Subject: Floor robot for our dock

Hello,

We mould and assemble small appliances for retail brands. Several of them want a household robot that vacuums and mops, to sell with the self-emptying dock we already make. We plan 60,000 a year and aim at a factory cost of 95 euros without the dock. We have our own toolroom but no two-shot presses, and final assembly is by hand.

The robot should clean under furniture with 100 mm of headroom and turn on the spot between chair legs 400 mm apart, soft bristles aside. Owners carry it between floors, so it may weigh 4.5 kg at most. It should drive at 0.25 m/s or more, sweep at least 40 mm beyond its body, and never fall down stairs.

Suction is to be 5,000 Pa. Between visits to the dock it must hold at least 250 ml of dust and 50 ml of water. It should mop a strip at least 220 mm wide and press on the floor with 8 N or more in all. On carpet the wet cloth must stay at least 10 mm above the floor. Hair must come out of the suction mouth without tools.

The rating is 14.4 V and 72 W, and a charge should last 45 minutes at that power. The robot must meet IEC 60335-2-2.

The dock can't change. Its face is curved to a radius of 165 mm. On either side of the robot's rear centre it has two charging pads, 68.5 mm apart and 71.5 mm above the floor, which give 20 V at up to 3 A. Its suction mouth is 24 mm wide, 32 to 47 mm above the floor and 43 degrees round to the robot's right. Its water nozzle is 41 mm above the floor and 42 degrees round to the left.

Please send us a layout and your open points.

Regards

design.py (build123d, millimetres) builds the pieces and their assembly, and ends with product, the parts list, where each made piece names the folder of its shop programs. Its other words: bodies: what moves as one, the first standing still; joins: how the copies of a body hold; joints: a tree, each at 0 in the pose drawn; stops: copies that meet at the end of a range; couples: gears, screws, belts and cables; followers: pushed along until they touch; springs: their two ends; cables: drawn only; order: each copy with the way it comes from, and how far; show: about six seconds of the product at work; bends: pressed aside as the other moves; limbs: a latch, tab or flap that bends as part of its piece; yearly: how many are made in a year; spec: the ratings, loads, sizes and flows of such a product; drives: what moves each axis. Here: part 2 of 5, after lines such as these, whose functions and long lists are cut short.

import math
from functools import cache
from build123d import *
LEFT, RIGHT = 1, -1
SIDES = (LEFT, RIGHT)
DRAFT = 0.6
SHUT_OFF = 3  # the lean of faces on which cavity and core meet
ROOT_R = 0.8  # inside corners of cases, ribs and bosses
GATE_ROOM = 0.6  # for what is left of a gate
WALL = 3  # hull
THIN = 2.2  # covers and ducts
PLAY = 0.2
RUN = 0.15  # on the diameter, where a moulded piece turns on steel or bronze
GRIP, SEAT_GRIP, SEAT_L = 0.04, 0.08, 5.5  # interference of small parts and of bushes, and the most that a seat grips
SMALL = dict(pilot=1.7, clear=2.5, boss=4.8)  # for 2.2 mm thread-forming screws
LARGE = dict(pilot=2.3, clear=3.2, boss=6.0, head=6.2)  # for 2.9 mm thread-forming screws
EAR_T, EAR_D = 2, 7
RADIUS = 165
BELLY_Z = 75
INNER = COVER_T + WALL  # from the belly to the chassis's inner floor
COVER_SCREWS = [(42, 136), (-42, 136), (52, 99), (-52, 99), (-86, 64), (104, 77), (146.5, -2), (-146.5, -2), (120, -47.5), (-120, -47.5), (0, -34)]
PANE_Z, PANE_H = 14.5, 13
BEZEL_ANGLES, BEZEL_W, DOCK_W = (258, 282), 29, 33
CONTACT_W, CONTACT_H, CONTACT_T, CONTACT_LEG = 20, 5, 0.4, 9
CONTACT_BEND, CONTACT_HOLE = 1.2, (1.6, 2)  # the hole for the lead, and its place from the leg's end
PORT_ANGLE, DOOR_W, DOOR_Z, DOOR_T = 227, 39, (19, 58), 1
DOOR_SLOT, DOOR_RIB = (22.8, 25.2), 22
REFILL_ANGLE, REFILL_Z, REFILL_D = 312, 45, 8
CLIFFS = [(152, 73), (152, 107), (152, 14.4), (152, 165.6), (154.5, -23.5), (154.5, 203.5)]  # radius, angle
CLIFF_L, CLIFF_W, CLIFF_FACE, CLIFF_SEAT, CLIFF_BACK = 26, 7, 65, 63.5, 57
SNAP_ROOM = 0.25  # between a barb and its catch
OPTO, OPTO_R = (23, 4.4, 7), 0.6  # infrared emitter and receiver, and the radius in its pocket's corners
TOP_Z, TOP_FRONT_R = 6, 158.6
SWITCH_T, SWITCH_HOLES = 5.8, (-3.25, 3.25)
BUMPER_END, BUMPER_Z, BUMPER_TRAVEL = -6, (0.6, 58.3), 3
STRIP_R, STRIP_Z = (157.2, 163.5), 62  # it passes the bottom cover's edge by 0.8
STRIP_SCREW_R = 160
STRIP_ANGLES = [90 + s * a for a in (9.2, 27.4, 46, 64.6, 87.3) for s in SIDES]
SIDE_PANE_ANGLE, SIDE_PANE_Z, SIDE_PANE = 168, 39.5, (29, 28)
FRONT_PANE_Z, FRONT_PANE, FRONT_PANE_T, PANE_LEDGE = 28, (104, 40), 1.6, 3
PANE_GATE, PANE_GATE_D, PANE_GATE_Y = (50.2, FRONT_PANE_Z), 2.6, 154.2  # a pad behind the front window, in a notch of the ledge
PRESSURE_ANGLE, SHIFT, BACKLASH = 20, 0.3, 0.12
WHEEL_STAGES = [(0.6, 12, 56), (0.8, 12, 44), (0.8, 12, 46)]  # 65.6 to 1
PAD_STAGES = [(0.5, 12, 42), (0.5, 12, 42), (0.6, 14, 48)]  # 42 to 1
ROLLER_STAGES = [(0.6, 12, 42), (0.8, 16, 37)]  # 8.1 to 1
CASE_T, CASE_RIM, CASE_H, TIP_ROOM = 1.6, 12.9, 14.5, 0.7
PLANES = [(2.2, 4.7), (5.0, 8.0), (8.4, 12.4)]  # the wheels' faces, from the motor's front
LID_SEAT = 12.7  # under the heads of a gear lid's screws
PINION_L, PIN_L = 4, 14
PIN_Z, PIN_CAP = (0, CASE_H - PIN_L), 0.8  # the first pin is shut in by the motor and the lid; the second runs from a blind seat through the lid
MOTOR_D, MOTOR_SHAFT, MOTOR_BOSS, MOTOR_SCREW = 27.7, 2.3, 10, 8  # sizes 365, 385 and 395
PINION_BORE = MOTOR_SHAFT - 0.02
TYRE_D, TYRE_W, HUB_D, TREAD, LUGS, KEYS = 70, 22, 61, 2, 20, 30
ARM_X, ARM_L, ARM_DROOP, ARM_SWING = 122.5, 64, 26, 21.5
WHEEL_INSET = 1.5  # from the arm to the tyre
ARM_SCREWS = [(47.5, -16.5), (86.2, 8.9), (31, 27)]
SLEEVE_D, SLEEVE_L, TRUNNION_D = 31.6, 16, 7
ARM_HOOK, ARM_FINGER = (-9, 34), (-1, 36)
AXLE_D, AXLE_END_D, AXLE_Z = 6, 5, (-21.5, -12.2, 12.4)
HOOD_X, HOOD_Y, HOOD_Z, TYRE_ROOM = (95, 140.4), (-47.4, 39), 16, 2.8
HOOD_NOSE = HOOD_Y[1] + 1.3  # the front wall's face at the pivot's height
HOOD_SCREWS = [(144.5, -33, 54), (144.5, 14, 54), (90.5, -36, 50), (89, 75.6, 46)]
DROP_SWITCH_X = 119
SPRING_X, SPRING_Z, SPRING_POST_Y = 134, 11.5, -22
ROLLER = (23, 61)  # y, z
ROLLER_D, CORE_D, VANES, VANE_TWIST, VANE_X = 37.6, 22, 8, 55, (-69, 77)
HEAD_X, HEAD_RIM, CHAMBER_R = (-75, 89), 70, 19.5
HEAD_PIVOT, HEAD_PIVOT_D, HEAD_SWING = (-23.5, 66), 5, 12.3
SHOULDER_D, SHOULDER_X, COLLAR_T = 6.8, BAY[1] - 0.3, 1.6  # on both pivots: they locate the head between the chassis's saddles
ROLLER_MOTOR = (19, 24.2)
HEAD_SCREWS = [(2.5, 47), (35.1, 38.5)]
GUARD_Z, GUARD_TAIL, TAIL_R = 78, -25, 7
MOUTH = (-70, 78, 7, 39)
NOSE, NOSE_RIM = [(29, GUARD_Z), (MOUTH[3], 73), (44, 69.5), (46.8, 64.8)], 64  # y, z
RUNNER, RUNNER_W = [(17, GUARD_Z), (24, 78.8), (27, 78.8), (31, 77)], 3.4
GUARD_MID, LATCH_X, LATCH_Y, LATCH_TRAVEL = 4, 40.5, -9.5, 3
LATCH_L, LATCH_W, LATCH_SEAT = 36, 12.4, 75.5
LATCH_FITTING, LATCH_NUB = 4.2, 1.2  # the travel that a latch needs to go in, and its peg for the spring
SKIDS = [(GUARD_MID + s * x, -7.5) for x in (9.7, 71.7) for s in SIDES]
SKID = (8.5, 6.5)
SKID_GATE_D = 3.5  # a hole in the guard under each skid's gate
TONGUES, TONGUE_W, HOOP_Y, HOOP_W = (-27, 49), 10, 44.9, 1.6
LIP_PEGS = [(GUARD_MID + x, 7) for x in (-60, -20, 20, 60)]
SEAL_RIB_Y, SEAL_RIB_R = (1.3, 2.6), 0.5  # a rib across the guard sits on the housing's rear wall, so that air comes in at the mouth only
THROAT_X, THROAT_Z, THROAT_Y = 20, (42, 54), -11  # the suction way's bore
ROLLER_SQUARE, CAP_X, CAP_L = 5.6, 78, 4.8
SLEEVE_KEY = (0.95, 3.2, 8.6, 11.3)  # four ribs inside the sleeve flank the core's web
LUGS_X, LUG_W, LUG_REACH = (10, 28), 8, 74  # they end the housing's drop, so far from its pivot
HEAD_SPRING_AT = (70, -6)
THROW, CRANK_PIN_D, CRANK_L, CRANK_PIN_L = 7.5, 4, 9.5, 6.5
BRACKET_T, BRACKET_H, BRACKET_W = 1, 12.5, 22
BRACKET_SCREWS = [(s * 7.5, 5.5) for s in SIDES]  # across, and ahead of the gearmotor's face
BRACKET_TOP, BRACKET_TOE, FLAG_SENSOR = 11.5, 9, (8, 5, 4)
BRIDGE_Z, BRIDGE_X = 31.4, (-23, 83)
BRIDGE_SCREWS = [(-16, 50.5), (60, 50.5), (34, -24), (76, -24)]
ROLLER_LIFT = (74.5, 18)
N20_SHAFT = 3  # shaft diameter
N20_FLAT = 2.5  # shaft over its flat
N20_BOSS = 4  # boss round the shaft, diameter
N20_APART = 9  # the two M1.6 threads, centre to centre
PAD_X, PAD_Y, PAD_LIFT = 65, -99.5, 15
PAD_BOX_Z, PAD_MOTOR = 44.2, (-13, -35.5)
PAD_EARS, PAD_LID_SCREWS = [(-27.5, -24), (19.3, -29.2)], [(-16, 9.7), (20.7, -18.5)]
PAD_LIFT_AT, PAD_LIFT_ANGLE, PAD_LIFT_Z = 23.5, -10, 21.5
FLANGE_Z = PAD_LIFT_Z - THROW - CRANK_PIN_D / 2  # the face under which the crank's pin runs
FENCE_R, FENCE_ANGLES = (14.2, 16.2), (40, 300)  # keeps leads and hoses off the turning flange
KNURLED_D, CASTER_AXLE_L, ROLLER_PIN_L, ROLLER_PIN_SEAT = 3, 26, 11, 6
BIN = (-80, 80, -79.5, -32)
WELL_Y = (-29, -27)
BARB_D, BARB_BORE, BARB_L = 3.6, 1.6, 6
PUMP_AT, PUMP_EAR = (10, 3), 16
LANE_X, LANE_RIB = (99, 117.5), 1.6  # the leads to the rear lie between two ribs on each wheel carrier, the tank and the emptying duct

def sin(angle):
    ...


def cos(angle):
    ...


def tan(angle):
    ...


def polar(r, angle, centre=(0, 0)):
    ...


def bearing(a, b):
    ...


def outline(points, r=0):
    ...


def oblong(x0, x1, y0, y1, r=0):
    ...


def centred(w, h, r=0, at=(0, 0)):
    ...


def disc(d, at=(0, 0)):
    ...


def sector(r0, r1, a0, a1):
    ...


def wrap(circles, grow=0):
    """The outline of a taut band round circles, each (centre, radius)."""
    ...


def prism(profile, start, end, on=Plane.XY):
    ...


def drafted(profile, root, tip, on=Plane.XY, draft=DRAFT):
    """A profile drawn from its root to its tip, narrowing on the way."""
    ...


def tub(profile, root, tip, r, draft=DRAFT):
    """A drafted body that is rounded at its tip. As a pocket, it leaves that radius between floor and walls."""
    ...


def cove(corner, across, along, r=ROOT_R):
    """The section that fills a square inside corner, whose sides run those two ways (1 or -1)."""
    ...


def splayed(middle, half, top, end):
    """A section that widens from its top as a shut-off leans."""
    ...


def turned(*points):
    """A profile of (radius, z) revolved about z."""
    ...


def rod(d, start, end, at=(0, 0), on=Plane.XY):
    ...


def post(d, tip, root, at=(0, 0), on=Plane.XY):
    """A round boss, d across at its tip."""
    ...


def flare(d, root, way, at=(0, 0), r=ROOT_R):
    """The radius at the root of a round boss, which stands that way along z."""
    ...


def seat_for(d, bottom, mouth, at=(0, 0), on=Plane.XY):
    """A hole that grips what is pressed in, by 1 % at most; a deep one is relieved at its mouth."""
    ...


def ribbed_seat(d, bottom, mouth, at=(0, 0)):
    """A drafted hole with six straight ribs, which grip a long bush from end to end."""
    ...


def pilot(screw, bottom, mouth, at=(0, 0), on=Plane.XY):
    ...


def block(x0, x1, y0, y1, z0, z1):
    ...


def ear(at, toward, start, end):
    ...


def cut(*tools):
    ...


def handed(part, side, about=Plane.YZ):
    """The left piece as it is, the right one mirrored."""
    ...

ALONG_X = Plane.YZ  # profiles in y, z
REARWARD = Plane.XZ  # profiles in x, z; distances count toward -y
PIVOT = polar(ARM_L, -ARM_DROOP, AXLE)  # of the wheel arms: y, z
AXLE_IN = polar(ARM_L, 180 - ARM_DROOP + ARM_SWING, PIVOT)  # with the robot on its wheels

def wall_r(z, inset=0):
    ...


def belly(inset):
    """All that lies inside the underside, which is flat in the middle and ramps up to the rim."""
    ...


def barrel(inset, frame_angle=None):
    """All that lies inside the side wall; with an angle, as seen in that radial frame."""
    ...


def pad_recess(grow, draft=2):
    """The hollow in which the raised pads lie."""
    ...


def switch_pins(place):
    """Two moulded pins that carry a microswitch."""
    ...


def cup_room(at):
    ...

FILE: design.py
def make_bumper_strip():
    rim = BUMPER_Z[1]
    with BuildPart() as strip:
        with BuildSketch(Plane.XZ) as section:
            Polygon((STRIP_R[0], rim), (STRIP_R[1], rim), (STRIP_R[1] - 0.1, STRIP_Z), (STRIP_R[0] + 0.1, STRIP_Z), align=None)
            fillet(section.vertices().group_by(Axis.Y)[-1].sort_by(Axis.X)[-1], 1)
        revolve(axis=Axis.Z)
        cut(block(-180, 180, -180, BUMPER_END, 50, 70))
        add([drafted(disc(6.7, polar(STRIP_SCREW_R, a)), rim, STRIP_Z) & rod(2 * STRIP_SCREW_R, 50, 70) for a in STRIP_ANGLES])
        cut(*(Rot(0, 0, a) * drafted(sector(150, 161, -7.6, 7.6), STRIP_Z + 1, rim - 1) for _, a in CLIFFS[:4]))
        with Locations(*(polar(STRIP_SCREW_R, a) for a in STRIP_ANGLES)):
            cut(drafted(disc(4.7), STRIP_Z, STRIP_Z - 2.1, draft=3), rod(SMALL["clear"], 50, 70))
    return strip.part


# ======== windows, contacts and doors in the wall, each in its radial frame ========
def pane(w, h, z, angle):
    """A window that fills its opening flush, with a flange that is bonded behind the wall."""
    inner, outer = math.sqrt(wall_r(z, WALL + 4) ** 2 - (w / 2 + 2) ** 2), RADIUS + 1
    with BuildPart() as window:
        add((drafted(centred(w - 0.06, h - 0.06, 2.97, (0, z)), inner, outer) & barrel(0, angle)) - barrel(WALL + 1.2, angle))
        add((prism(centred(w + 2.2, h + 2.2, 4, (0, z)), inner, outer) & barrel(WALL, angle)) - barrel(WALL + 1.2, angle))
    return window.part


def opto_window(w, h, z, angle):
    """A pane with a pocket behind it for an infrared sensor."""
    face = wall_r(z, WALL + 1.6)
    with BuildPart() as window:
        add(pane(w, h, z, angle))
        add(drafted(centred(OPTO[0] + 2.8, OPTO[1] + 2.8, 0.8, (0, z)), face + 0.9, face - 2.8))
        cut(prism(centred(OPTO[0] + PLAY, OPTO[1] + PLAY, 0, (0, z)), face - 5, face))
    return window.part


def make_front_window():  # bonded into the bumper's rebate from outside, so that a knock presses it on its ledge
    with BuildPart() as window:
        add((prism(centred(*(size - 0.1 for size in FRONT_PANE), 3.95, (0, FRONT_PANE_Z)), 140, 170) & barrel(0, 90)) - barrel(FRONT_PANE_T, 90))
        add(post(PANE_GATE_D, PANE_GATE_Y, PANE_GATE_Y + 1.7, PANE_GATE))
    return window.part


def make_side_window():
    return opto_window(*SIDE_PANE, SIDE_PANE_Z, SIDE_PANE_ANGLE)


def make_dock_window():
    return opto_window(DOCK_W, PANE_H, PANE_Z, 270)


CONTACT_R = wall_r(PANE_Z) - 0.1  # the contact's face


def make_contact_bezel():
    with BuildPart() as bezel:
        add(pane(BEZEL_W, PANE_H, PANE_Z, 270))
        cut(drafted(centred(CONTACT_W + 1.8, CONTACT_H + 1.4, 0.5, (0, PANE_Z)), RADIUS + 1, CONTACT_R - CONTACT_BEND - CONTACT_T, draft=2))
        add(prism(centred(CONTACT_W - 4, CONTACT_H, 0, (0, PANE_Z)), CONTACT_R - 2, CONTACT_R - CONTACT_T))
        cut(*(prism(oblong(s * (CONTACT_W / 2 - CONTACT_T + GRIP / 2), s * (CONTACT_W / 2 + 0.6), PANE_Z - CONTACT_H / 2, PANE_Z + CONTACT_H / 2), 150, RADIUS) for s in SIDES))
    return bezel.part


def make_contact():
    """A strap whose legs grip the bezel's web; the lead is soldered to one of them."""
    half = CONTACT_W / 2
    with BuildPart() as contact:
        with BuildSketch(Plane.XZ) as section:
            Polygon((-half, -CONTACT_LEG), (-half + CONTACT_T, -CONTACT_LEG), (-half + CONTACT_T, -CONTACT_T), (half - CONTACT_T, -CONTACT_T),
                    (half - CONTACT_T, -CONTACT_LEG), (half, -CONTACT_LEG), (half, 0), (-half, 0), align=None)
            fillet(section.vertices().group_by(Axis.Y)[-2], CONTACT_BEND)
            fillet(section.vertices().group_by(Axis.Y)[-1], CONTACT_BEND + CONTACT_T)
        extrude(amount=CONTACT_H / 2, both=True)
        cut(rod(CONTACT_HOLE[0], -half, half, (0, CONTACT_HOLE[1] - CONTACT_LEG), ALONG_X))
    return contact.part


def make_port_door():
    """A soft flap, held along one edge, that the dock's suction draws open."""
    with BuildPart() as door:
        add((prism(oblong(-DOOR_W / 2 + 0.35, DOOR_W / 2 - 0.35, DOOR_Z[0] + 0.35, DOOR_Z[1] - 0.35, 1.7), 150, 170) & barrel(0, PORT_ANGLE)) - barrel(DOOR_T, PORT_ANGLE))
        (z0, z1), barb = DOOR_SLOT, math.sqrt(wall_r(DOOR_SLOT[1] + 1, WALL) ** 2 - DOOR_RIB ** 2 / 4)
        upper = [(z1 + 0.1, barb + 2.8), (z1 + 0.1, barb), (z1 + 0.45, barb - 0.1), (z1 - 0.5, barb - 2)]
        add(prism(outline(upper + [(z0 + z1 - z, r) for z, r in upper[::-1]]), -DOOR_RIB / 2, DOOR_RIB / 2, ALONG_X))  # barbed behind the wall
    return door.part


def make_refill_valve():
    """The seat for the dock's nozzle: its flange bears on the wall's outside, a bead springs out behind the wall, and its tail takes the hose. The check valve is in the tank's inlet."""
    face, r = wall_r(REFILL_Z), REFILL_D / 2 + 0.1
    behind = face - WALL - 0.15
    with BuildPart() as valve:
        add(turned((3.2, face + 1.5), (6.6, face + 1.5), (7, face + 1), (7, face), (r, face), (r, behind), (r + 0.6, behind), (r + 0.6, behind - 0.5), (2.2, face - 5.8),
                   (BARB_D / 2, face - 11), (1, face - 11), (1, face - 3.2)))
    return valve.part


def make_cliff_housing():
    """A dark cup over an infrared pair: ears seat it, and two barbs snap behind the chassis's pocket."""
    back, catch = CLIFF_BACK - 3, CLIFF_BACK - SNAP_ROOM
    with BuildPart() as cup:
        add(drafted(centred(CLIFF_L, CLIFF_W, 0.5), CLIFF_FACE, back))
        add(prism(centred(CLIFF_L + 4, 3.4, 0.5), CLIFF_SEAT, CLIFF_FACE))
        panes = [oblong(s * 0.8, s * (CLIFF_L / 2 - 1.6), 1.3 - CLIFF_W / 2, CLIFF_W / 2 - 1.3, 0.5) for s in SIDES]
        add(prism(centred(CLIFF_L, CLIFF_W, 0.5) - panes, CLIFF_FACE, CLIFF_FACE + 0.4))  # a rim and a bar guard the emitter's and the receiver's pane
        barb = outline([(CLIFF_W / 2 - 0.5, back + 0.5), (CLIFF_W / 2 + 0.5, catch - 0.45), (CLIFF_W / 2 + 0.5, catch), (CLIFF_W / 2 - 0.5, catch)])
        add([Rot(0, 0, a) * prism(barb, -2.5, 2.5, ALONG_X) for a in (0, 180)])
        cut(tub(centred(OPTO[0] + 0.3, OPTO[1] + 0.3, OPTO_R + 0.15), back, CLIFF_FACE - 1.2, OPTO_R))
    return cup.part


# ======== gears and gear cases ========
def tip_r(module, teeth, shift):
    return module * (teeth / 2 + 1 + shift)


def toothed(module, teeth, shift):
    """An involute spur gear's outline, with a tooth on +x."""
    def involute(angle):
        return math.tan(angle) - angle

    base, tip = module * teeth / 2 * cos(PRESSURE_ANGLE), tip_r(module, teeth, shift)
    root = tip - 2.25 * module
    foot = max(base, root)
    at_base = (math.pi / 2 + 2 * shift * tan(PRESSURE_ANGLE) - BACKLASH) / teeth + involute(math.radians(PRESSURE_ANGLE))
    flank = [(r, math.degrees(at_base - involute(math.acos(base / r)))) for r in (foot, (foot + tip) / 2, tip)]
    edges = []
    for a in (k * 360 / teeth for k in range(teeth)):
        rising, falling = [polar(r, a - half) for r, half in flank], [polar(r, a + half) for r, half in flank[::-1]]
        following = a + 360 / teeth - flank[0][1]
        gap = [falling[-1], *([polar(root, a + flank[0][1]), polar(root, following)] if root < base else []), polar(foot, following)]
        edges += [Edge.make_three_point_arc(*rising), Edge.make_line(rising[-1], falling[0]), Edge.make_three_point_arc(*falling)]
        edges += [Edge.make_line(p, q) for p, q in zip(gap, gap[1:])]
    return Face(Wire(edges))


def pinion_of(stage):
    return toothed(stage[0], stage[1], SHIFT)


def wheel_of(stage):
    return toothed(stage[0], stage[2], -SHIFT)


def ratio(stages):
    return math.prod(wheel / pinion for _, pinion, wheel in stages)


def lay_out(stages, motor, output, lean=None):
    """The axes of a train from motor to output; lean is the way from the motor to the first gear of three."""
    spans = [m * (a + b) / 2 for m, a, b in stages]
    centres = [motor] if lean is None else [motor, polar(spans[0], lean, motor)]
    direct, near, far = math.dist(centres[-1], output), spans[-2], spans[-1]
    swing = math.degrees(math.acos((near ** 2 + direct ** 2 - far ** 2) / (2 * near * direct)))
    hand = 1 if lean is not None and sin(lean - bearing(motor, output)) > 0 else -1
    return [*centres, polar(near, bearing(centres[-1], output) + hand * swing, centres[-1]), output]


def meshed(stages, centres):
    """Each gear's place, turned so that its teeth lie in its neighbour's gaps."""
    turns = [0]
    for (_, pinion, wheel), a, b in list(zip(stages, centres, centres[1:]))[::-1]:
        line = bearing(b, a)
        turns.insert(0, line + 180 + 180 / pinion - (turns[0] - line) * wheel / pinion)
    return [Pos(*c) * Rot(0, 0, t) for c, t in zip(centres, turns)]


def motor_place(centres):
    """The motor's screws stand square to its pinion's mesh."""
    return Pos(*centres[0]) * Rot(0, 0, bearing(*centres[:2]) + 90)


def gear_rooms(stages, centres):
    return [(centres[0], MOTOR_SCREW + 3)] + [(c, tip_r(m, z, -SHIFT) + TIP_ROOM) for (m, _, z), c in zip(stages, centres[1:])]


def nearest(point, rooms):
    return min((centre for centre, _ in rooms), key=lambda centre: math.dist(centre, point))


def motor_holes(centres):
    return [motor_place(centres) * rod(d, -1, CASE_T + 0.1, (x, 0)) for d, x in ((MOTOR_BOSS + 0.1, 0), (2.8, MOTOR_SCREW), (2.8, -MOTOR_SCREW))]


def gear_case(stages, centres, pin_d):
    """A tub that carries the motor outside and the gears' pins inside."""
    rooms = gear_rooms(stages, centres)
    with BuildPart() as case:
        add(drafted(wrap(rooms, CASE_T + 0.1), 0, CASE_RIM, draft=1))
        cut(tub(wrap(rooms), CASE_RIM, CASE_T, ROOT_R, draft=1), *motor_holes(centres))
        cut(*(motor_place(centres) * rod(5.3, CASE_T, CASE_T + ROOT_R, (s * MOTOR_SCREW, 0)) for s in SIDES))  # flat seats for the screws' heads
        for centre, (face, _), z in zip(centres[1:-1], PLANES, PIN_Z):
            add(post(pin_d + 2.3, face - PLAY, z - PIN_CAP if z else CASE_T - 0.5, centre))
            cut(seat_for(pin_d, z, face, centre))
    return case.part


def lid_bosses(screws, rooms):
    """Those that stand outside a case's wall."""
    return [drafted(wrap([(p, 2.8), (nearest(p, rooms), 2.8)]), 0, CASE_RIM, draft=1) - prism(wrap(rooms, 0.8), 0, CASE_RIM) for p in screws]


def lid_pilots(screws):
    return [tool for p in screws for tool in (pilot(SMALL, CASE_T, CASE_H, p), rod(6.8, LID_SEAT - 1.2, CASE_H, p))]


def gear_lid(stages, centres, pin_d, screws):
    """The case's lid: its screw bosses locate it in the case's counterbores, and it holds the pins' other ends."""
    with BuildPart() as lid:
        add(prism(wrap(gear_rooms(stages, centres), CASE_T), CASE_RIM, CASE_H))
        for centre, (_, face), z in zip(centres[1:-1], PLANES[1:], PIN_Z):
            add(post(pin_d + 2.3, face + 0.1 + PLAY, CASE_RIM + 0.5, centre))
            cut(seat_for(pin_d, z + PIN_L, face, centre))
        add([rod(6.6, LID_SEAT - 1.2, CASE_H, p) for p in screws])
        cut(*(tool for p in screws for tool in (rod(SMALL["clear"], 0, CASE_H, p), rod(4.5, LID_SEAT, CASE_H, p))))
    return lid.part


def motor_pinion(stage):
    with BuildPart() as pinion:
        extrude(pinion_of(stage), PINION_L)
        cut(rod(PINION_BORE, 0, PINION_L))
    return pinion.part


def cluster_gear(stages, k, pin_d, top=None):
    """The wheel of one stage with the pinion of the next."""
    with BuildPart() as gear:
        add(prism(wheel_of(stages[k]), *PLANES[k]))
        add(prism(pinion_of(stages[k + 1]), PLANES[k][1], top or PLANES[k + 1][1] + 0.1))
        cut(rod(pin_d + RUN, 0, CASE_H))
    return gear.part


def make_coarse_pinion():
    return motor_pinion(WHEEL_STAGES[0])


def make_fine_pinion():
    return motor_pinion(PAD_STAGES[0])


def make_arm_first_gear():
    return cluster_gear(WHEEL_STAGES, 0, 3)


def make_arm_second_gear():
    return cluster_gear(WHEEL_STAGES, 1, 3)


def make_fine_first_gear():
    return cluster_gear(PAD_STAGES, 0, 2)


def make_fine_second_gear():
    return cluster_gear(PAD_STAGES, 1, 2)


def make_roller_first_gear():
    return cluster_gear(ROLLER_STAGES, 0, 3, PLANES[2][1] + 0.1)


# ======== drive wheels. The arm's frame: origin on the pivot, x toward the axle, z outward ========
def arm_place(side, swing=0):
    return Plane((side * ARM_X, *PIVOT), x_dir=(0, -cos(ARM_DROOP - swing), sin(ARM_DROOP - swing)), z_dir=(side, 0, 0)).location


def arm_centres(side=LEFT):
    return lay_out(WHEEL_STAGES, (0, 0), (ARM_L, 0), side * 19)


def arm_rooms():
    return gear_rooms(WHEEL_STAGES, arm_centres())


def arm_envelope(swing):
    """The left arm's outside, to which its two stops are shaped."""
    return arm_place(LEFT, swing) * drafted(wrap(arm_rooms(), CASE_T + 0.12), 0, CASE_RIM, draft=1)


def lever_plan(grow=0):
    return wrap([(ARM_HOOK, 3.8), (ARM_FINGER, 2.2), ((6, 14), 2), ((-7, 7), 2)], grow)


def lever_shadow():
    """The room under the spring's lever, outside the case."""
    return drafted(lever_plan(1.2), 0, CASE_RIM - 3, draft=SHUT_OFF) - prism(wrap(arm_rooms(), 0.8), 0, CASE_RIM)


@cache
def make_arm_case(side):
    axle, nose = (ARM_L, 0), AXLE_Z[1] + PLAY
    with BuildPart() as case:
        add(gear_case(WHEEL_STAGES, arm_centres(), 3))
        add([drafted(disc(SLEEVE_D + 0.2), 1, -SLEEVE_L, draft=0.9) - prism(disc(MOTOR_D - 4), 0, 1), post(14, nose, 0.5, axle), post(5.3, -0.8, 0, arm_centres()[1])])
        add(flare(14.2, 0, -1, axle))
        cut(tub(disc(MOTOR_D + 0.2 + 2 * (SLEEVE_L + 1) * tan(DRAFT)), -SLEEVE_L - 1, 0, ROOT_R))
        inside = prism(wrap(arm_rooms(), 0.8), 0, CASE_RIM)
        add(lid_bosses(ARM_SCREWS[1:], arm_rooms()))
        add(post(5, CASE_RIM, 1, ARM_SCREWS[0]))
        # the lever for the spring, with a finger for the drop switch
        lever = drafted(lever_plan(), 0, CASE_RIM, draft=1) - inside
        lining = [drafted(plan, CASE_RIM, 0, draft=1) for plan in (disc(SLEEVE_D + 0.8), wrap(arm_rooms(), CASE_T + 0.45))]
        add([lever & rod(90, CASE_RIM - 3, CASE_RIM), *(lever_shadow() & solid for solid in lining)])
        add(post(3, 0, CASE_RIM - 2, ARM_FINGER))
        cut(rod(3, 0, CASE_H, ARM_HOOK), *lid_pilots(ARM_SCREWS))
        cut(seat_for(10, nose + 6, nose, axle), rod(8, nose, CASE_T, axle), seat_for(10, CASE_T - 6, CASE_T + 1, axle))  # two bushes 6 x 10 x 6
    return handed(case.part, side, Plane.XZ)


@cache
def make_arm_lid(side):
    with BuildPart() as lid:
        add(gear_lid(WHEEL_STAGES, arm_centres(), 3, ARM_SCREWS))
        add([post(TRUNNION_D - 0.05, CASE_H + 4, CASE_RIM), rod(8, PLANES[2][1] + PLAY, CASE_H, (ARM_L, 0))])
        cut(post(3, CASE_H, CASE_H + 5))
    return handed(lid.part, side, Plane.XZ)


def make_axle_gear():
    with BuildPart() as gear:
        add([prism(wheel_of(WHEEL_STAGES[2]), *PLANES[2]), post(8.9, CASE_T + PLAY, PLANES[2][0] + 1)])
        cut(prism(disc(29) - disc(11), PLANES[2][1] - 1.6, CASE_H), seat_for(AXLE_D, PLANES[2][1], CASE_T))
    return gear.part


def axle_profile():
    (end, step, top), r, small = AXLE_Z, AXLE_D / 2, AXLE_END_D / 2
    return [(0, end), (small - 0.3, end), (small, end + 0.3), (small, step), (r, step + 1), (r, top - 0.3), (r - 0.3, top), (0, top)]


def make_axle():
    """Knurled at both ends, where the gear and the wheel are pressed on."""
    with BuildPart() as axle:
        add(turned(*axle_profile()))
    return axle.part


def wheel_keys(grow):
    return [Rot(0, 0, k * 360 / KEYS) * prism(oblong(HUB_D / 2 - 1, HUB_D / 2 + 1.1 + grow, -1.2 - grow, 1.2 + grow), -WHEEL_INSET - TYRE_W, -WHEEL_INSET - TYRE_W + 3) for k in range(KEYS)]


def make_wheel_hub():
    face, rim, r, ribs = -WHEEL_INSET - TYRE_W, -WHEEL_INSET, HUB_D / 2, AXLE_Z[1] - 1.5
    pocket = sector(5.3, r - 2.38, 0, 45) - [Rot(0, 0, a) * oblong(0, r, -0.67, 0.67) for a in (0, 45)]
    pocket = pocket.face().fillet_2d(ROOT_R + 0.2, pocket.vertices())
    with BuildPart() as hub:
        with BuildSketch(Plane.XZ) as section:
            Polygon((0, face), (r + 0.1, face), (r - 0.15, rim + 0.6), (r - 2.2, rim + 0.6), (r - 2.35, ribs), (0, ribs), align=None)
            fillet(section.vertices().group_by(Axis.Y)[-1], 0.8)
        revolve(axis=Axis.Z)
        add([post(10.5, AXLE_Z[1], face + 1), *wheel_keys(0)])
        with PolarLocations(0, 8):
            cut(tub(pocket, ribs, face + 2, ROOT_R))
        cut(rod(AXLE_END_D - GRIP, AXLE_Z[0], 0))
    return hub.part


def make_tyre():
    """Two staggered rows of blocks. It is slotted inside at both faces, so that it takes the hub's keys either way round."""
    face, rim = -WHEEL_INSET - TYRE_W, -WHEEL_INSET
    middle, half, r = (face + rim) / 2, 0.33 * 360 / LUGS, TYRE_D / 2

    def lug(edge, way, angle):
        section = outline([(r - TREAD - 0.5, edge), (r - 1.2, edge), (r, edge + 1.2 * way), (r, middle + 0.8 * way), (r - TREAD - 0.5, middle + 0.8 * way)])
        return Rot(0, 0, angle - half) * Solid.revolve(Plane.XZ * section, 2 * half, Axis.Z)

    with BuildPart() as tyre:
        add(prism(disc(TYRE_D - 2 * TREAD) - disc(HUB_D - 0.4), face, rim))
        with PolarLocations(0, LUGS):
            add([lug(face, 1, 0), lug(rim, -1, 180 / LUGS)])
        cut(*wheel_keys(0), *(up(TYRE_W - 2) * slot for slot in wheel_keys(0)))
    return tyre.part


def drop_switch_place(side):
    y = (arm_place(LEFT) * Pos(*ARM_FINGER)).position.Y - 7.65
    return Pos(DROP_SWITCH_X, y, HOOD_Z - SWITCH_T) if side == LEFT else Pos(-DROP_SWITCH_X, y, HOOD_Z) * Rot(0, 180, 0)


def lane_ribs(y0, y1, root, tip, t=LANE_RIB):
    """The two sides of the left lane for the leads."""
    return [drafted(oblong(x, x + way * t, y0, y1), root, tip) for x, way in zip(LANE_X, (-1, 1))]


@cache
def hood(inset, r=0):
    """The left wheel carrier's body, with a hump over the tyre; r rounds the edges of its roof."""
    (x0, x1), (y0, y1), deep = HOOD_X, HOOD_Y, BELLY_Z
    plan = drafted(oblong(x0 + inset, x1 - inset, y0 + inset, y1 - inset, max(3 - inset, r + 0.7)), deep + inset, 5, draft=0.5)
    box = outline([(-60, deep + 5), (-60, 47 + inset * 1.4), (-29 + inset * 0.4, HOOD_Z + inset), (60, HOOD_Z + inset), (60, deep + 5)])
    hump = rod(TYRE_D + 2 * (TYRE_ROOM + THIN - inset), x0 - 1, x1, AXLE_IN, ALONG_X) & drafted(oblong(x0 - 2, ARM_X + 2.2 - inset, -60, 60), HOOD_Z + 4, 5, draft=2)
    box, hump = ((plan & solid).solid() for solid in (prism(box, x0 - 2, x1 + 2, ALONG_X), hump))
    if r:
        box = box.fillet(r, [e for e in box.edges() if e.bounding_box().max.Z < 40])
        hump = hump.fillet(r, hump.edges().filter_by(GeomType.ELLIPSE))
    return box + hump


def hood_front():
    """All that lies behind the front wall's face, which leans as a shut-off both ways from the pivot's height."""
    face = [(HOOD_NOSE - abs(z - PIVOT[1]) * tan(SHUT_OFF), z) for z in (HOOD_Z, PIVOT[1], BELLY_Z + 30)]
    return prism(outline([(-90, HOOD_Z), *face, (-90, BELLY_Z + 30)]), 50, 190, ALONG_X)


def ear_shadows():
    """The room under the left wheel carrier's three side ears."""
    return [prism(splayed(y, EAR_D / 2 + 0.1, z - EAR_T / 2, BELLY_Z + 30), *((HOOD_X[1] - 1, 180) if x > HOOD_X[1] else (60, HOOD_X[0] + 1)), ALONG_X) for x, y, z in HOOD_SCREWS[:3]]


def arch_width():
    return drafted(oblong(HOOD_X[0] + 3, ARM_X - 3, 0, 90), PIVOT[1], HOOD_Z, draft=SHUT_OFF)


def hood_openings():
    """What goes into the left wheel carrier from below: the arm, the three pivots, a boss of the cover, and the draft under the ears."""
    (x0, x1), y1, deep = HOOD_X, HOOD_Y[1], BELLY_Z
    return [drafted(oblong(ARM_X - 1.5, x1 - THIN - 0.1, y1 - 4, y1 + 5), deep, HOOD_Z + THIN),
            rod(SLEEVE_D + 0.3, x0, ARM_X, PIVOT, ALONG_X), rod(TRUNNION_D + 0.3, 130, 150, PIVOT, ALONG_X), rod(HEAD_PIVOT_D + 0.3, 80, 99, HEAD_PIVOT, ALONG_X),
            prism(splayed(HEAD_PIVOT[0], 5.8, HEAD_PIVOT[1], deep), 60, 99, ALONG_X), drafted(disc(cup_room(COVER_SCREWS[8]) + 5.2, COVER_SCREWS[8]), deep, 60.5, draft=SHUT_OFF),
            *(drafted(centred(4, 2 * EAR_D, 0, (x1 + 1.4 if x > x1 else x0 - 1.4, y)), deep, z) & shadow for (x, y, z), shadow in zip(HOOD_SCREWS, ear_shadows()))]


def hood_notch():
    """Where the wheel's spring reaches the arm."""
    return drafted(oblong(SPRING_X - 4, HOOD_X[1] + 3, HOOD_Y[1] - 6, HOOD_Y[1] + 5), 10, 30, draft=SHUT_OFF)


def make_wheel_carrier(side):
    (x0, x1), y1 = HOOD_X, HOOD_Y[1]
    arm_way, *others = hood_openings()
    with BuildPart() as carrier:
        front = drafted(oblong(x0, x1, y1 - 5, y1 + 5), BELLY_Z, 5, draft=0.5) & hood_front()
        add(((hood(0) + front - hood(THIN, THIN / 2)) & belly(INNER + 0.1)) - pad_recess(WALL + 0.1, SHUT_OFF))
        cut(arm_way, hood_notch())
        # caps over the arm's two pivots and the roller housing's
        arch = wrap([(PIVOT, SLEEVE_D / 2 + 0.15 + THIN), ((y1 - 0.6, PIVOT[1] - 10), 0.8), ((y1 - 0.6, PIVOT[1] + 5), 0.8)])
        add([prism(arch, x0, ARM_X, ALONG_X) & arch_width(), drafted(oblong(x1 - 2.6, x1 - 0.3, y1 - 6, PIVOT[0] + 6), PIVOT[1], 32),
             drafted(oblong(92.8, x0 + 1.6, HEAD_PIVOT[0] - 5.5, HEAD_PIVOT[0] + 5.5), HEAD_PIVOT[1], HEAD_PIVOT[1] - 6)])
        add([ear((x, y), (min(max(x, x0 - 2), x1 + 2) if y < y1 else x0 + 7, y), z - EAR_T, z) for x, y, z in HOOD_SCREWS])
        cut(*others, *(rod(LARGE["clear"], 40, 60, (x, y)) for x, y, _ in HOOD_SCREWS))
        add(drafted(centred(2.4, 12, 0, (ARM_X + 5, AXLE_IN[0] + 6)), HOOD_Z + 1, 35) - arm_envelope(ARM_SWING))
        add([rib - hood(THIN / 2) for rib in lane_ribs(AXLE_IN[0] - 6, AXLE_IN[0] + 12, HOOD_Z + 1, TOP_Z + 0.5)])
        add([post(4, TOP_Z + 1, HOOD_Z + 1, (SPRING_X, SPRING_POST_Y)), *(pin.mirror(Plane.YZ) for pin in switch_pins(drop_switch_place(RIGHT)))])
    return handed(carrier.part, side)


# ======== roller ========
def roller_box_place():
    """The gear case's frame: x forward, y toward the lid, z outward."""
    return Plane((HEAD_X[0], 0, 0), x_dir=(0, 1, 0), z_dir=(-1, 0, 0)).location


def in_box(point):
    return point[0], -point[1]


def roller_centres():
    return lay_out(ROLLER_STAGES, in_box(ROLLER_MOTOR), in_box(ROLLER))


def guard_section(inset, rim, flip=1):
    """Across the guard, in y and z: a round tail, a flat and the nose's ramp."""
    with BuildSketch() as section:
        Polygon(*[(y, flip * z) for y, z in ((GUARD_TAIL - 0.35, 50), (NOSE[-1][0] + 0.2, 50), *NOSE[::-1], (GUARD_TAIL, GUARD_Z))][::flip], align=None)
        fillet(section.vertices().group_by(Axis.Y)[-1 if flip > 0 else 0].sort_by(Axis.X)[0], TAIL_R)
        if inset:
            offset(amount=-inset, kind=Kind.INTERSECTION)
    return (section.face() & oblong(-50, 60, flip * rim, flip * 90)).face()


def over_rim(gap):
    """All that lies beyond the housing's rim, which steps back under the guard's nose."""
    y = ROLLER[0] + CHAMBER_R
    return outline([(-50, HEAD_RIM), (y - 4 + gap, HEAD_RIM), (y - 1 + gap, NOSE_RIM), (60, NOSE_RIM), (60, 90), (-50, 90)])


def housing_holes():
    throat = drafted(oblong(-THROAT_X - 0.4, THROAT_X + 0.4, THROAT_Z[0] - 0.4, THROAT_Z[1] + 0.4, 2), 50, -ROLLER[0] + 3, REARWARD)
    window = prism(oblong(ROLLER_LIFT[1] - 15, ROLLER_LIFT[1] + 11, BRIDGE_Z - BRACKET_H - THROW - CRANK_PIN_D / 2, 33, 2), HEAD_X[1] - 3.2, 130, ALONG_X)
    drive_slot = prism(wrap([(ROLLER, 5), ((ROLLER[0], ROLLER[1] + 20), 5.3)]) & oblong(0, 50, 0, HEAD_RIM + 1), -120, HEAD_X[0] + 3.6, ALONG_X)
    return {"-Y": [throat], "+X": [window], "-X": [drive_slot, *(rod(LARGE["pilot"], -120, HEAD_X[0] + 8.2, p, ALONG_X) for p in HEAD_SCREWS)]}


def chamber(inset):
    (x0, x1), (y, z), r = HEAD_X, ROLLER, CHAMBER_R + THIN - inset
    section = wrap([(ROLLER, r), ((y, z + 60), r + 0.7)]) & oblong(-50, 90, 0, HEAD_RIM + inset)
    return prism(section, x0 - 1, x1 + 1, ALONG_X) & drafted(oblong(x0 + inset, x1 - inset, -50, 90), HEAD_RIM + inset, 30)

def lug_underside():
    """In y and z: the tip of a lug that ends the housing's drop, its root, and the end of the rib that runs on from there."""
    tip = polar(LUG_REACH, -HEAD_SWING + math.degrees(math.asin((BELLY_Z - INNER - HEAD_PIVOT[1]) / LUG_REACH)), HEAD_PIVOT)
    wall = ROLLER[0] + CHAMBER_R + THIN
    return tip, (wall + 0.6, tip[1]), (wall + 0.2, NOSE_RIM + 1)


def lug_widths():
    return [prism(splayed(x, LUG_W / 2, lug_underside()[0][1] - 3, NOSE_RIM + 1), -ROLLER[0], -90, REARWARD) for x in LUGS_X]


@cache
def make_roller_housing():
    (x0, x1), (y, z) = HEAD_X, ROLLER
    with BuildPart() as housing:
        add(chamber(0))
        nozzle = oblong(-THROAT_X - THIN, THROAT_X + THIN, THROAT_Z[0] - THIN, THROAT_Z[1] + THIN, 3.5)
        add(drafted(nozzle, -THROAT_Y, -y, REARWARD, -DRAFT))
        fillet(housing.edges(Select.NEW), ROOT_R)
        flange = oblong(HEAD_PIVOT[0] + 3.5, y - CHAMBER_R, HEAD_RIM - 2, HEAD_RIM) + cove((y - CHAMBER_R - THIN, HEAD_RIM - 2), -1, -1)
        add([prism(flange, a, b, ALONG_X) for a, b in ((x0 + 0.1, -THROAT_X - 6), (THROAT_X + 6, x1 - 0.1))])
        # at the idle end: the pivot's cheek, and the frame by which the crank lifts the housing
        cheek = wrap([(HEAD_PIVOT, 3.4), ((y - 18, HEAD_RIM - 6.1), 6)])
        frame = outline([(ROLLER_LIFT[1] - 18, HEAD_RIM - 1), (ROLLER_LIFT[1] - 17.4, TOP_Z + 0.5), (ROLLER_LIFT[1] + 13.6, TOP_Z + 0.5), (ROLLER_LIFT[1] + 14.2, HEAD_RIM - 1)])
        slab = drafted(oblong(x1 - 3.1, x1, -50, 90), HEAD_RIM, 0, draft=0.5)
        add([prism(cheek, 80, 95, ALONG_X) & slab, prism(frame, 80, 95, ALONG_X) & slab, rod(HEAD_PIVOT_D, x1 - 1, 96, HEAD_PIVOT, ALONG_X)])
        add(rod(SHOULDER_D, SHOULDER_X - COLLAR_T, SHOULDER_X, HEAD_PIVOT, ALONG_X))
        fillet(housing.edges().filter_by(GeomType.ELLIPSE).sort_by_distance((x1 - 3.1, y, z - CHAMBER_R - THIN))[0], ROOT_R)
        add([drafted(oblong(x0, x0 + 9.6, a - 2.7, a + 2.7), HEAD_RIM - 1 if a < y else z, b - 2.7) for a, b in HEAD_SCREWS])
        tip, root, end = lug_underside()
        lug = outline([(y + CHAMBER_R - 2, tip[1] - 3), (tip[0], tip[1] - 3), tip, root, end, (y + CHAMBER_R - 2, end[1])])
        add([prism(lug, x0, x1, ALONG_X) & width for width in lug_widths()])
        add(post(4.4, HEAD_RIM - 6, HEAD_RIM - 1, HEAD_SPRING_AT))
        room = chamber(THIN).solid()
        room = room.fillet(THIN / 2, [e for e in room.edges() if e.bounding_box().size.X < 1 and e.bounding_box().size.Z > 1])
        cut(room, *(hole for slide in housing_holes().values() for hole in slide))
        cut(prism(over_rim(0) & oblong(ROLLER[0], 60, 0, 90), x0 - 1, x1 + 1, ALONG_X))
        for x in TONGUES:  # each hoop lies in the ramp of the guard's nose
            half, under = TONGUE_W / 2 + PLAY, NOSE_RIM - 2.3
            add(prism(guard_section(0.1, under - 1.5) & outline([(y + CHAMBER_R + 1, 50), (60, 50), (60, 90), (HOOP_Y, 90), (HOOP_Y, NOSE_RIM), (y + CHAMBER_R + 1, NOSE_RIM)]),
                      x - half - HOOP_W, x + half + HOOP_W, ALONG_X))
            cut(block(x - half, x + half, y, 60, under, NOSE_RIM), block(x - half, x + half, HOOP_Y - PLAY, 60, 55, NOSE_RIM))
        cut(*(latch_place(s) * block(6.8 - LATCH_FITTING, 9.3, -LATCH_W / 2 - 0.4, LATCH_W / 2 + 0.4, 60, HEAD_RIM) for s in SIDES))
    return housing.part


def roller_box_plan(grow):
    """The outline of the gears' room, grown by so much."""
    return wrap(gear_rooms(ROLLER_STAGES, roller_centres()), grow)


def roller_skirt(inset):
    return guard_section(inset, HEAD_PIVOT[1] - 3.5 + inset, -1)


def make_roller_gear_case():
    centres = roller_centres()
    with BuildPart() as case:
        add([gear_case(ROLLER_STAGES, centres, 3), drafted(roller_skirt(0), 0, CASE_RIM) - prism(roller_box_plan(0.8), -1, CASE_H)])
        nose, tail = (drafted(roller_skirt(CASE_T), CASE_RIM, CASE_T) - drafted(roller_box_plan(CASE_T + 0.15), 0, CASE_H, draft=1)).solids().sort_by(SortBy.VOLUME)
        cut(nose, tail.fillet(ROOT_R, tail.edges().group_by(Axis.Z)[0]))
        add([post(15, 8, CASE_T - 0.5, centres[-1]), flare(15.1, CASE_T, 1, centres[-1])] + [drafted(disc(7, in_box(p)), 0, CASE_RIM) for p in HEAD_SCREWS])
        cut(ribbed_seat(12, 0, 8, centres[-1]), *(post(LARGE["clear"] - 0.15, 0, CASE_RIM, in_box(p)) for p in HEAD_SCREWS))  # seat for a bush 8 x 12 x 8
    return case.part


def make_roller_gear_lid():
    centres, pivot = roller_centres(), in_box(HEAD_PIVOT)
    with BuildPart() as lid:
        add([prism(plan, CASE_RIM, CASE_H) for plan in (roller_box_plan(CASE_T), roller_skirt(0.1), disc(SHOULDER_D, pivot), *(disc(7, in_box(p)) for p in HEAD_SCREWS))])
        add([rod(6, PLANES[2][1] + 0.1 + PLAY, CASE_H, c) for c in centres[1:]] + [post(HEAD_PIVOT_D - 0.1, HEAD_X[0] + 96, CASE_RIM, pivot), rod(6, CASE_H, CASE_H + 1, centres[1])])
        add(drafted(disc(SHOULDER_D, pivot), CASE_H, HEAD_X[0] + SHOULDER_X))
        cut(seat_for(3, PIN_L + 0.5, PLANES[2][1], centres[1]), post(2, CASE_H, 30, pivot), *(rod(LARGE["clear"], 0, CASE_H, in_box(p)) for p in HEAD_SCREWS))
    return lid.part


def make_roller_drive_gear():
    """Its square enters the roller's end."""
    with BuildPart() as gear:
        add([prism(wheel_of(ROLLER_STAGES[1]), *PLANES[2]), drafted(disc(8 - RUN), PLANES[2][0], -2),
             drafted(centred(ROLLER_SQUARE, ROLLER_SQUARE, 0.5), -2, -6.9)])
        chamfer(gear.faces().sort_by(Axis.Z)[0].edges(), 0.3)
        cut(prism(disc(22) - disc(9), PLANES[2][1] - 1.6, CASE_H), post(2.6, -5.4, CASE_H))
    return gear.part


def core_holes():
    socket = centred(ROLLER_SQUARE + 0.1, ROLLER_SQUARE + 0.1, 0.3)
    return {"-X": [prism(socket, -120, VANE_X[0] + 2, ALONG_X)], "+X": [seat_for(KNURLED_D, VANE_X[1] - ROLLER_PIN_SEAT, VANE_X[1] + 8, on=ALONG_X)]}


def make_roller_core():  # rounded pockets leave two crossed webs and a row of discs
    (x0, x1), r, (near, far, inner, _) = VANE_X, CORE_D / 2, SLEEVE_KEY
    discs = [x0 - 0.9, *(x0 + 12 + k * (x1 - x0 - 24) / 7 for k in range(8)), x1 - 1]
    pockets = [tub(oblong(a + 0.8, b - 0.8, s * 0.9, s * (r + 3), ROOT_R + 0.5), t * (r + 1), t, ROOT_R, draft=1.5) for a, b in zip(discs, discs[1:]) for s in SIDES for t in SIDES]
    with BuildPart() as core:
        add(ALONG_X.location * turned((0, x0 - 2.5), (6, x0 - 2.35), (r + 1, x0 - 1.4), (r + 1, x0 - 0.3), (r, x0 - 0.25), (r, x1 + 0.28), (0, x1 + 0.4)))
        cut(*pockets)
        add([ALONG_X.location * turned((0, x0 - 1), (5.8, x0 - 1), (5.8, x0 + 3.8), (0, x0 + 4)), ALONG_X.location * turned((0, x1 - 1), (3.5, x1 - 1), (3.5, x1 - 7.5), (0, x1 - 7.7))])
        cut(*(block(x0 - 0.05, x1 + 1, s * (near - 0.08), s * (far + 0.1), t * (inner - 0.1), t * CORE_D) for s in SIDES for t in SIDES))  # ways for the sleeve's ribs
        cut(*(hole for slide in core_holes().values() for hole in slide))
    return core.part


def make_roller_sleeve():
    """Silicone vanes that wind slightly, on a tube that is stretched over the core and keyed to its web."""
    tube, tip, pitch = CORE_D / 2 + 1.6, ROLLER_D / 2, 360 / VANES
    edges = []
    for a in (k * pitch for k in range(VANES)):
        corners = [polar(tube, a - 4.5), polar(tip, a + 2.2), polar(tip, a + 5.8), polar(tube, a + 4.5)]
        edges += [Edge.make_line(p, q) for p, q in zip(corners, corners[1:])]
        edges.append(Edge.make_three_point_arc(corners[-1], polar(tube, a + pitch / 2), polar(tube, a + pitch - 4.5)))
    length = VANE_X[1] - VANE_X[0]
    with BuildPart() as sleeve:
        add(Solid.extrude_linear_with_rotation(Face(Wire(edges)), (0, 0, 0), (0, 0, length), VANE_TWIST))
        near, far, inner, outer = SLEEVE_KEY
        cut(prism(disc(CORE_D - 0.3) - [oblong(a * near, a * far, b * inner, b * outer) for a in SIDES for b in SIDES], -1, length + 1))
    return sleeve.part


def make_roller_cap():  # holds the idle end's bush, keyed in the housing under the guard
    top = GUARD_Z - THIN - 0.6 - ROLLER[1]

    def face(inset):
        tab = [(30, 7.5 - inset), (6.5 - inset, 7.5 - inset), (6.5 - inset, top - inset)]
        return disc(2 * (CHAMBER_R - 0.1 - inset)) & outline([(-30, -30), (30, -30), *tab, *((-y, z) for y, z in tab[::-1])])

    with BuildPart() as cap:
        add(drafted(face(0), 0, CAP_L))
        chamfer(cap.edges().group_by(Axis.Z)[-1], 0.7)
        cut(drafted(face(1.6), CAP_L, 1.6))
        add(post(9.4, CAP_L, 1))
        cut(seat_for(6, 4, -1), rod(4, 0, CAP_L))  # seat for a bush 3 x 6 x 4
    return cap.part


def latch_place(side):
    return Pos(GUARD_MID + side * LATCH_X, LATCH_Y) * Rot(0, 0, 0 if side == LEFT else 180)


GUARD_X = (HEAD_X[0] + 0.4, HEAD_X[1] + 1)


def guard_shell(inset):
    x0, x1 = GUARD_X
    plan = outline([(x0 + inset, -40), (x1 - inset, -40), (x1 - inset, 28), (x1 - 9 - inset, 55), (x0 + inset, 55)])
    return (prism(guard_section(inset, NOSE_RIM - 1), x0 - 1, x1 + 1, ALONG_X) & drafted(plan, NOSE_RIM - 1, GUARD_Z + 1, draft=1)).solid()


def guard_pockets():
    """In the guard's face: for the skids, the latches and a finger at each latch."""
    half = LATCH_W / 2 + 0.3
    return [*(prism(centred(*SKID, 1.5, p), GUARD_Z - 2.2, 90) for p in SKIDS),
            *(latch_place(s) * block(-LATCH_L / 2 - LATCH_FITTING - 0.3, LATCH_L / 2, -half, half, LATCH_SEAT, 90) for s in SIDES),
            *(drafted(oblong(x - 14, x + 14, GUARD_TAIL - 5, LATCH_Y - half + 1, 1), GUARD_Z + 1, LATCH_SEAT - 1.5, draft=10) for x in (GUARD_MID + s * LATCH_X for s in SIDES))]


@cache
def make_roller_guard():
    (x0, x1), half, room = GUARD_X, LATCH_W / 2 + 0.3, guard_shell(THIN)
    ends = [e for f in room.faces() if abs(f.normal_at().X) > 0.9 for e in f.edges() if e.bounding_box().max.Z > NOSE_RIM]
    with BuildPart() as guard:
        add((guard_shell(0) - room.fillet(ROOT_R, ends)) & prism(over_rim(PLAY), x0 - 1, x1 + 1, ALONG_X))
        pads = [latch_place(s) * block(-LATCH_L / 2 - LATCH_FITTING - 2, LATCH_L / 2 + 1.8, -half - 1.6, half + 1.6, LATCH_SEAT - 1.6, GUARD_Z) for s in SIDES]
        pads += [block(GUARD_MID + s * LATCH_X - 16, GUARD_MID + s * LATCH_X + 16, GUARD_TAIL, LATCH_Y - half, LATCH_SEAT - 3.1, GUARD_Z) for s in SIDES]
        pads += [prism(centred(SKID[0] + 3, SKID[1] + 3, 2.5, p), GUARD_Z - 3.6, GUARD_Z) for p in SKIDS]
        channel = drafted(oblong(-22.7, -15, -3.1, 3.1), LATCH_SEAT - 1, HEAD_RIM + 0.1) - drafted(oblong(-21.03, 0, -1.85, 1.85), HEAD_RIM, LATCH_SEAT)  # for each spring
        pads += [latch_place(s) * channel for s in SIDES]
        pads.append(drafted(oblong(CAP_X + CAP_L + PLAY, x1, ROLLER[0] - 4, ROLLER[0] - 2), GUARD_Z - 1, HEAD_RIM + 0.3))  # keeps the roller on its drive
        pads.append(drafted(oblong(x0, x1, *SEAL_RIB_Y), GUARD_Z - 1, HEAD_RIM))
        pads += [prism(cove((y, GUARD_Z - THIN), way, -1, SEAL_RIB_R), x0, x1, ALONG_X) for y, way in zip(SEAL_RIB_Y, (-1, 1))]
        add([pad & guard_shell(0.5) for pad in pads])
        runner = outline([(RUNNER[0][0], GUARD_Z - 1), *RUNNER, (RUNNER[-1][0] - 2, GUARD_Z - 1.5)])
        add([prism(runner, x + way * 0.5, x + way * (0.5 + RUNNER_W), ALONG_X) for x, way in zip(MOUTH[:2], (-1, 1))])
        for x in TONGUES:  # a notch for the hoop, with room to swing the guard open, and the tongue under it
            heel, notch = HOOP_Y - 1.8, TONGUE_W / 2 + HOOP_W + 2 * PLAY
            add(prism(outline([(heel - 0.3, NOSE_RIM), (HOOP_Y, NOSE_RIM), (HOOP_Y, 67.5), (heel - 1.7, 69.5)]), x - notch - 1.5, x + notch + 1.5, ALONG_X))
            cut(prism(outline([(HOOP_Y - PLAY, 60), (60, 60), (60, 75), (HOOP_Y - 2.2, 75), (HOOP_Y - 1.8, 69), (HOOP_Y - PLAY, NOSE_RIM)]), x - notch, x + notch, ALONG_X))
            add(prism(outline([(heel, NOSE_RIM - 2.1), (HOOP_Y + 1.2, NOSE_RIM - 2.1), (HOOP_Y + 1.2, NOSE_RIM - 0.1), (HOOP_Y - PLAY, NOSE_RIM - 0.1), (HOOP_Y - PLAY, NOSE_RIM), (heel, NOSE_RIM)]),
                      x - TONGUE_W / 2, x + TONGUE_W / 2, ALONG_X))
        cut(prism(oblong(*MOUTH, 1), 60, 90))
        ledge = oblong(MOUTH[2] - 3, MOUTH[2] + 3, GUARD_Z - 4.6, GUARD_Z - 1) + cove((MOUTH[2] - 3, GUARD_Z - THIN), -1, -1)
        add(prism(ledge, MOUTH[0] - 1.2, MOUTH[1] + 1.2, ALONG_X))  # for the lip
        cut(block(MOUTH[0], MOUTH[1], MOUTH[2] - 1.2, MOUTH[2] + 4, GUARD_Z - 3, 90), *(rod(1.8, 60, 90, p) for p in LIP_PEGS))
        cut(rod(ROLLER_D + 1, *MOUTH[:2], ROLLER, ALONG_X))
        cut(*guard_pockets(), *(rod(SKID_GATE_D, GUARD_Z - 3.6, 90, p) for p in SKIDS))
        cut(*(latch_place(s) * block(-9.3 - LATCH_FITTING - LATCH_NUB, 9.3, -half, half, 60, 90) for s in SIDES))
    return guard.part


def make_guard_latch():
    """A slider with a finger scoop; its hook reaches under the housing's flange, and a lip keeps it in the guard."""
    half, seat, top, under = LATCH_L / 2, LATCH_SEAT + 0.05, GUARD_Z - 0.6, HEAD_RIM - 2.2
    lip = LATCH_SEAT - 1.6 - PLAY
    profile = outline([(-half, seat), (-9, seat), (-9, HEAD_RIM + 0.4), (7.2, HEAD_RIM + 0.4), (7.2, under - 3), (9.5, under - 3), (11.8, under - 0.7), (11.8, under),
                       (9, under), (9, lip - 1.5), (9 + LATCH_FITTING, lip - 1.5), (9 + LATCH_FITTING, lip), (9, lip), (9, seat), (half, seat), (half, top), (11, top), (10, top + 0.9), (7.4, top + 0.9), (7, top - 3.5), (5.5, top - 5.2),
                       (-4.5, top - 5.2), (-6.8, top - 3.2), (-7.4, top), (-half, top)])
    with BuildPart() as latch:
        add([drafted(profile, 0, s * LATCH_W / 2, REARWARD, 0.5) for s in SIDES])
        add(rod(2.2, -9 - LATCH_NUB, -8.5, (0, HEAD_RIM + 2), ALONG_X))
    return latch.part


def make_latch_stop():  # fills the end of the pocket once the latch is in
    with BuildPart() as stop:
        extrude(centred(LATCH_FITTING + 0.3 - LATCH_TRAVEL, LATCH_W + 0.6 - 2 * GATE_ROOM), GUARD_Z - LATCH_SEAT)
    return stop.part


def make_skid():  # takes the wear where a sill or carpet passes under the guard's tail
    with BuildPart() as skid:
        extrude(centred(SKID[0] - 0.1, SKID[1] - 0.1, 1.45), 2.7)
        fillet(skid.edges().group_by(Axis.Z)[-1], 0.6)
    return skid.part


def make_scraper_lip():
    y, z = MOUTH[2], GUARD_Z - 3
    with BuildPart() as lip:
        add(prism(outline([(y - 1, z), (y + 2.4, z), (y + 5.6, z + 5.6), (y + 4.9, z + 6), (y + 1.8, z + 1.5), (y + 1, z + 1.5), (y + 0.4, z + 2.6), (y - 1, z + 2.6)]),
                  MOUTH[0] + 1, MOUTH[1] - 1, ALONG_X))
        add([Pos(*p) * turned((0, z - 2.8), (0.6, z - 2.8), (1.25, z - 1.8), (0.95, z - 1.6), (0.95, z + 0.5), (0, z + 0.5)) for p in LIP_PEGS])  # barbed pegs
    return lip.part


# Each ring's bore over the throat, its place and its wall: the cuff, folds so thin and deep that the housing's weight stretches them, and the lip
BELLOWS = [(2, THROAT_Y + 4, 1.3), (2, THROAT_Y - 1, 1.3), (4, THROAT_Y - 4, 0.9), (0.8, THROAT_Y - 8, 0.9), (4, THROAT_Y - 12, 0.9),
           (0.6, WELL_Y[1] + 0.6, 1.1), (0.6, BIN[3] + 0.8, 1.1), (2.4, BIN[3] - 1, 1.1)]


def round_throat(rings):
    plans = [(oblong(-THROAT_X - grow, THROAT_X + grow, THROAT_Z[0] - grow, THROAT_Z[1] + grow, 2 + grow), y) for grow, y in rings]
    return Solid.make_loft([REARWARD.offset(-y).location * plan.outer_wire() for plan, y in plans], ruled=True)


def make_bellows():  # from the housing's nozzle to the bin, which its lip seals
    with BuildPart() as bellows:
        add(round_throat((grow + wall, y) for grow, y, wall in BELLOWS))
        add(prism(oblong(-THROAT_X - 6, THROAT_X + 6, THROAT_Z[0] - 5, THROAT_Z[1] + 5, 4), -WELL_Y[0] + 0.2, -BELLOWS[-2][1], REARWARD))
        cut(round_throat((grow, y) for grow, y, _ in BELLOWS))
    return bellows.part


# ======== lifts. A lift's frame: z along the gearmotor's shaft, y toward its foot ========
def lift_place(x, y, z, angle):
    return Plane((x, y, z), x_dir=(-sin(angle), cos(angle), 0), z_dir=(cos(angle), sin(angle), 0)).location


def roller_lift_place():
    return lift_place(*ROLLER_LIFT, BRIDGE_Z - BRACKET_H, 0)


def pad_lift_place(side):
    x, y = polar(PAD_LIFT_AT, PAD_LIFT_ANGLE, (PAD_X, PAD_Y))
    return lift_place(side * x, y, PAD_LIFT_Z, 90 + side * (90 + PAD_LIFT_ANGLE))


def bracket_feet(place):
    return [tuple((place * Pos(across, BRACKET_H, ahead)).position)[:2] for across, ahead in BRACKET_SCREWS]


def bracket_holes():
    """For the face of an N20 gearmotor, and for the flag sensor's screw."""
    return [(N20_BOSS + 0.2, (0, 0)), *((1.8, (s * N20_APART / 2, 0)) for s in SIDES), (1.8, (0, -THROW - 1))]


def make_lift_bracket():
    t = BRACKET_T
    with BuildPart() as bracket:
        with BuildSketch(ALONG_X) as section:
            Polygon((-BRACKET_TOP, 0), (BRACKET_H, 0), (BRACKET_H, BRACKET_TOE), (BRACKET_H - t, BRACKET_TOE), (BRACKET_H - t, t), (-BRACKET_TOP, t), align=None)
            fillet(section.vertices().group_by(Axis.X)[-2].sort_by(Axis.Y)[0], t)
            fillet(section.vertices().group_by(Axis.X)[-1].sort_by(Axis.Y)[0], 2 * t)
        extrude(amount=BRACKET_W / 2, both=True)
        cut(*(rod(d, -1, 2, at) for d, at in bracket_holes()))
        cut(*(rod(SMALL["clear"], -BRACKET_H - 1, -BRACKET_H + 2, p, REARWARD) for p in BRACKET_SCREWS))
    return bracket.part


def make_lift_crank():
    with BuildPart() as crank:
        add([post(5.6, BRACKET_T + 1.6, CRANK_L - 1), prism(wrap([((0, 0), 3.6), ((0, -THROW), 2.6)]), CRANK_L - 2.2, CRANK_L + 0.6),
             post(CRANK_PIN_D - 0.1, CRANK_L + CRANK_PIN_L, CRANK_L, (0, -THROW))])
        cut(prism(disc(N20_SHAFT - GRIP) & oblong(-2, 2, -2, N20_FLAT - N20_SHAFT / 2), 0, CRANK_L + 1))  # for the N20's 3 mm D shaft
    return crank.part


def make_bridge():
    """Spans the roller bay: carries the pump and the roller's lift, and closes the bellows' notch."""
    x0, x1, under = *BRIDGE_X, BRIDGE_Z + EAR_T
    small = bracket_feet(roller_lift_place()) + [(PUMP_AT[0], PUMP_AT[1] + s * PUMP_EAR) for s in SIDES]
    with BuildPart() as bridge:
        add(prism(outline([(x0, WELL_Y[0]), (x1, WELL_Y[0]), (x1, 32), (66, 38), (66, 55), (x0, 55)], 2), BRIDGE_Z, under))
        add(drafted(oblong(-THROAT_X - 1.6, THROAT_X + 1.6, *WELL_Y), under - 1, THROAT_Z[0] - 1.7))
        add([post(SMALL["boss"], under + 3.5, under - 1, p) for p in small] + [post(4.4, under + 5, under - 1, HEAD_SPRING_AT)])
        add([drafted(oblong(x - 0.7, x + 0.7, -18, 44), under - 1, under + 3) for x in (x0 + 3, 30, 56)])
        cut(*(rod(SMALL["pilot"], 0, 50, p) for p in small), *(rod(LARGE["clear"], 0, 50, p) for p in BRIDGE_SCREWS))
    return bridge.part


# ======== pads. The gear case's frame: origin on the spindle, at the motor's face ========
def pad_centres(side=LEFT):
    return lay_out(PAD_STAGES, (side * PAD_MOTOR[0], PAD_MOTOR[1]), (0, 0), 90 - side * 60)


def mounting_ears(ears, rooms):
    """Each reaches from its screw to the nearest gear's room."""
    return [ear(p, nearest(p, rooms), 0, EAR_T) - prism(wrap(rooms, 0.8), -1, 3) - rod(LARGE["clear"], -1, 3, p) for p in ears]


@cache
def make_pad_gear_case(side):
    centres = pad_centres()
    feet = [(x - PAD_X, y - PAD_Y) for x, y in bracket_feet(pad_lift_place(LEFT))]
    foot_z = PAD_LIFT_Z + BRACKET_H - PAD_BOX_Z
    with BuildPart() as case:
        add([gear_case(PAD_STAGES, centres, 2), *mounting_ears(PAD_EARS, gear_rooms(PAD_STAGES, centres))])
        add(drafted(sector(*FENCE_R, *FENCE_ANGLES), 0.5, FLANGE_Z - PAD_BOX_Z, draft=0.5))
        add([post(21.6, CASE_T - 5.2, 0.5), *lid_bosses(PAD_LID_SCREWS, gear_rooms(PAD_STAGES, centres))] + [post(SMALL["boss"], foot_z, CASE_T, p) for p in feet])
        cut(*lid_pilots(PAD_LID_SCREWS), *(pilot(SMALL, 0, foot_z, p) for p in feet))
        cut(post(18 - SEAT_GRIP, CASE_T - 4, CASE_T + 1), rod(15.6, CASE_T - 6, 0))  # seat and lip for a bush 14 x 18 x 4
    return handed(case.part, side)


@cache
def make_pad_gear_lid(side):
    with BuildPart() as lid:
        add([gear_lid(PAD_STAGES, pad_centres(), 2, PAD_LID_SCREWS), post(19.2, CASE_RIM + 5, CASE_RIM + 0.5)])
        cut(post(16 - SEAT_GRIP, CASE_RIM + 4, CASE_RIM), rod(13.6, CASE_RIM, CASE_RIM + 6))  # seat and lip for a bush 12 x 16 x 4
    return handed(lid.part, side)
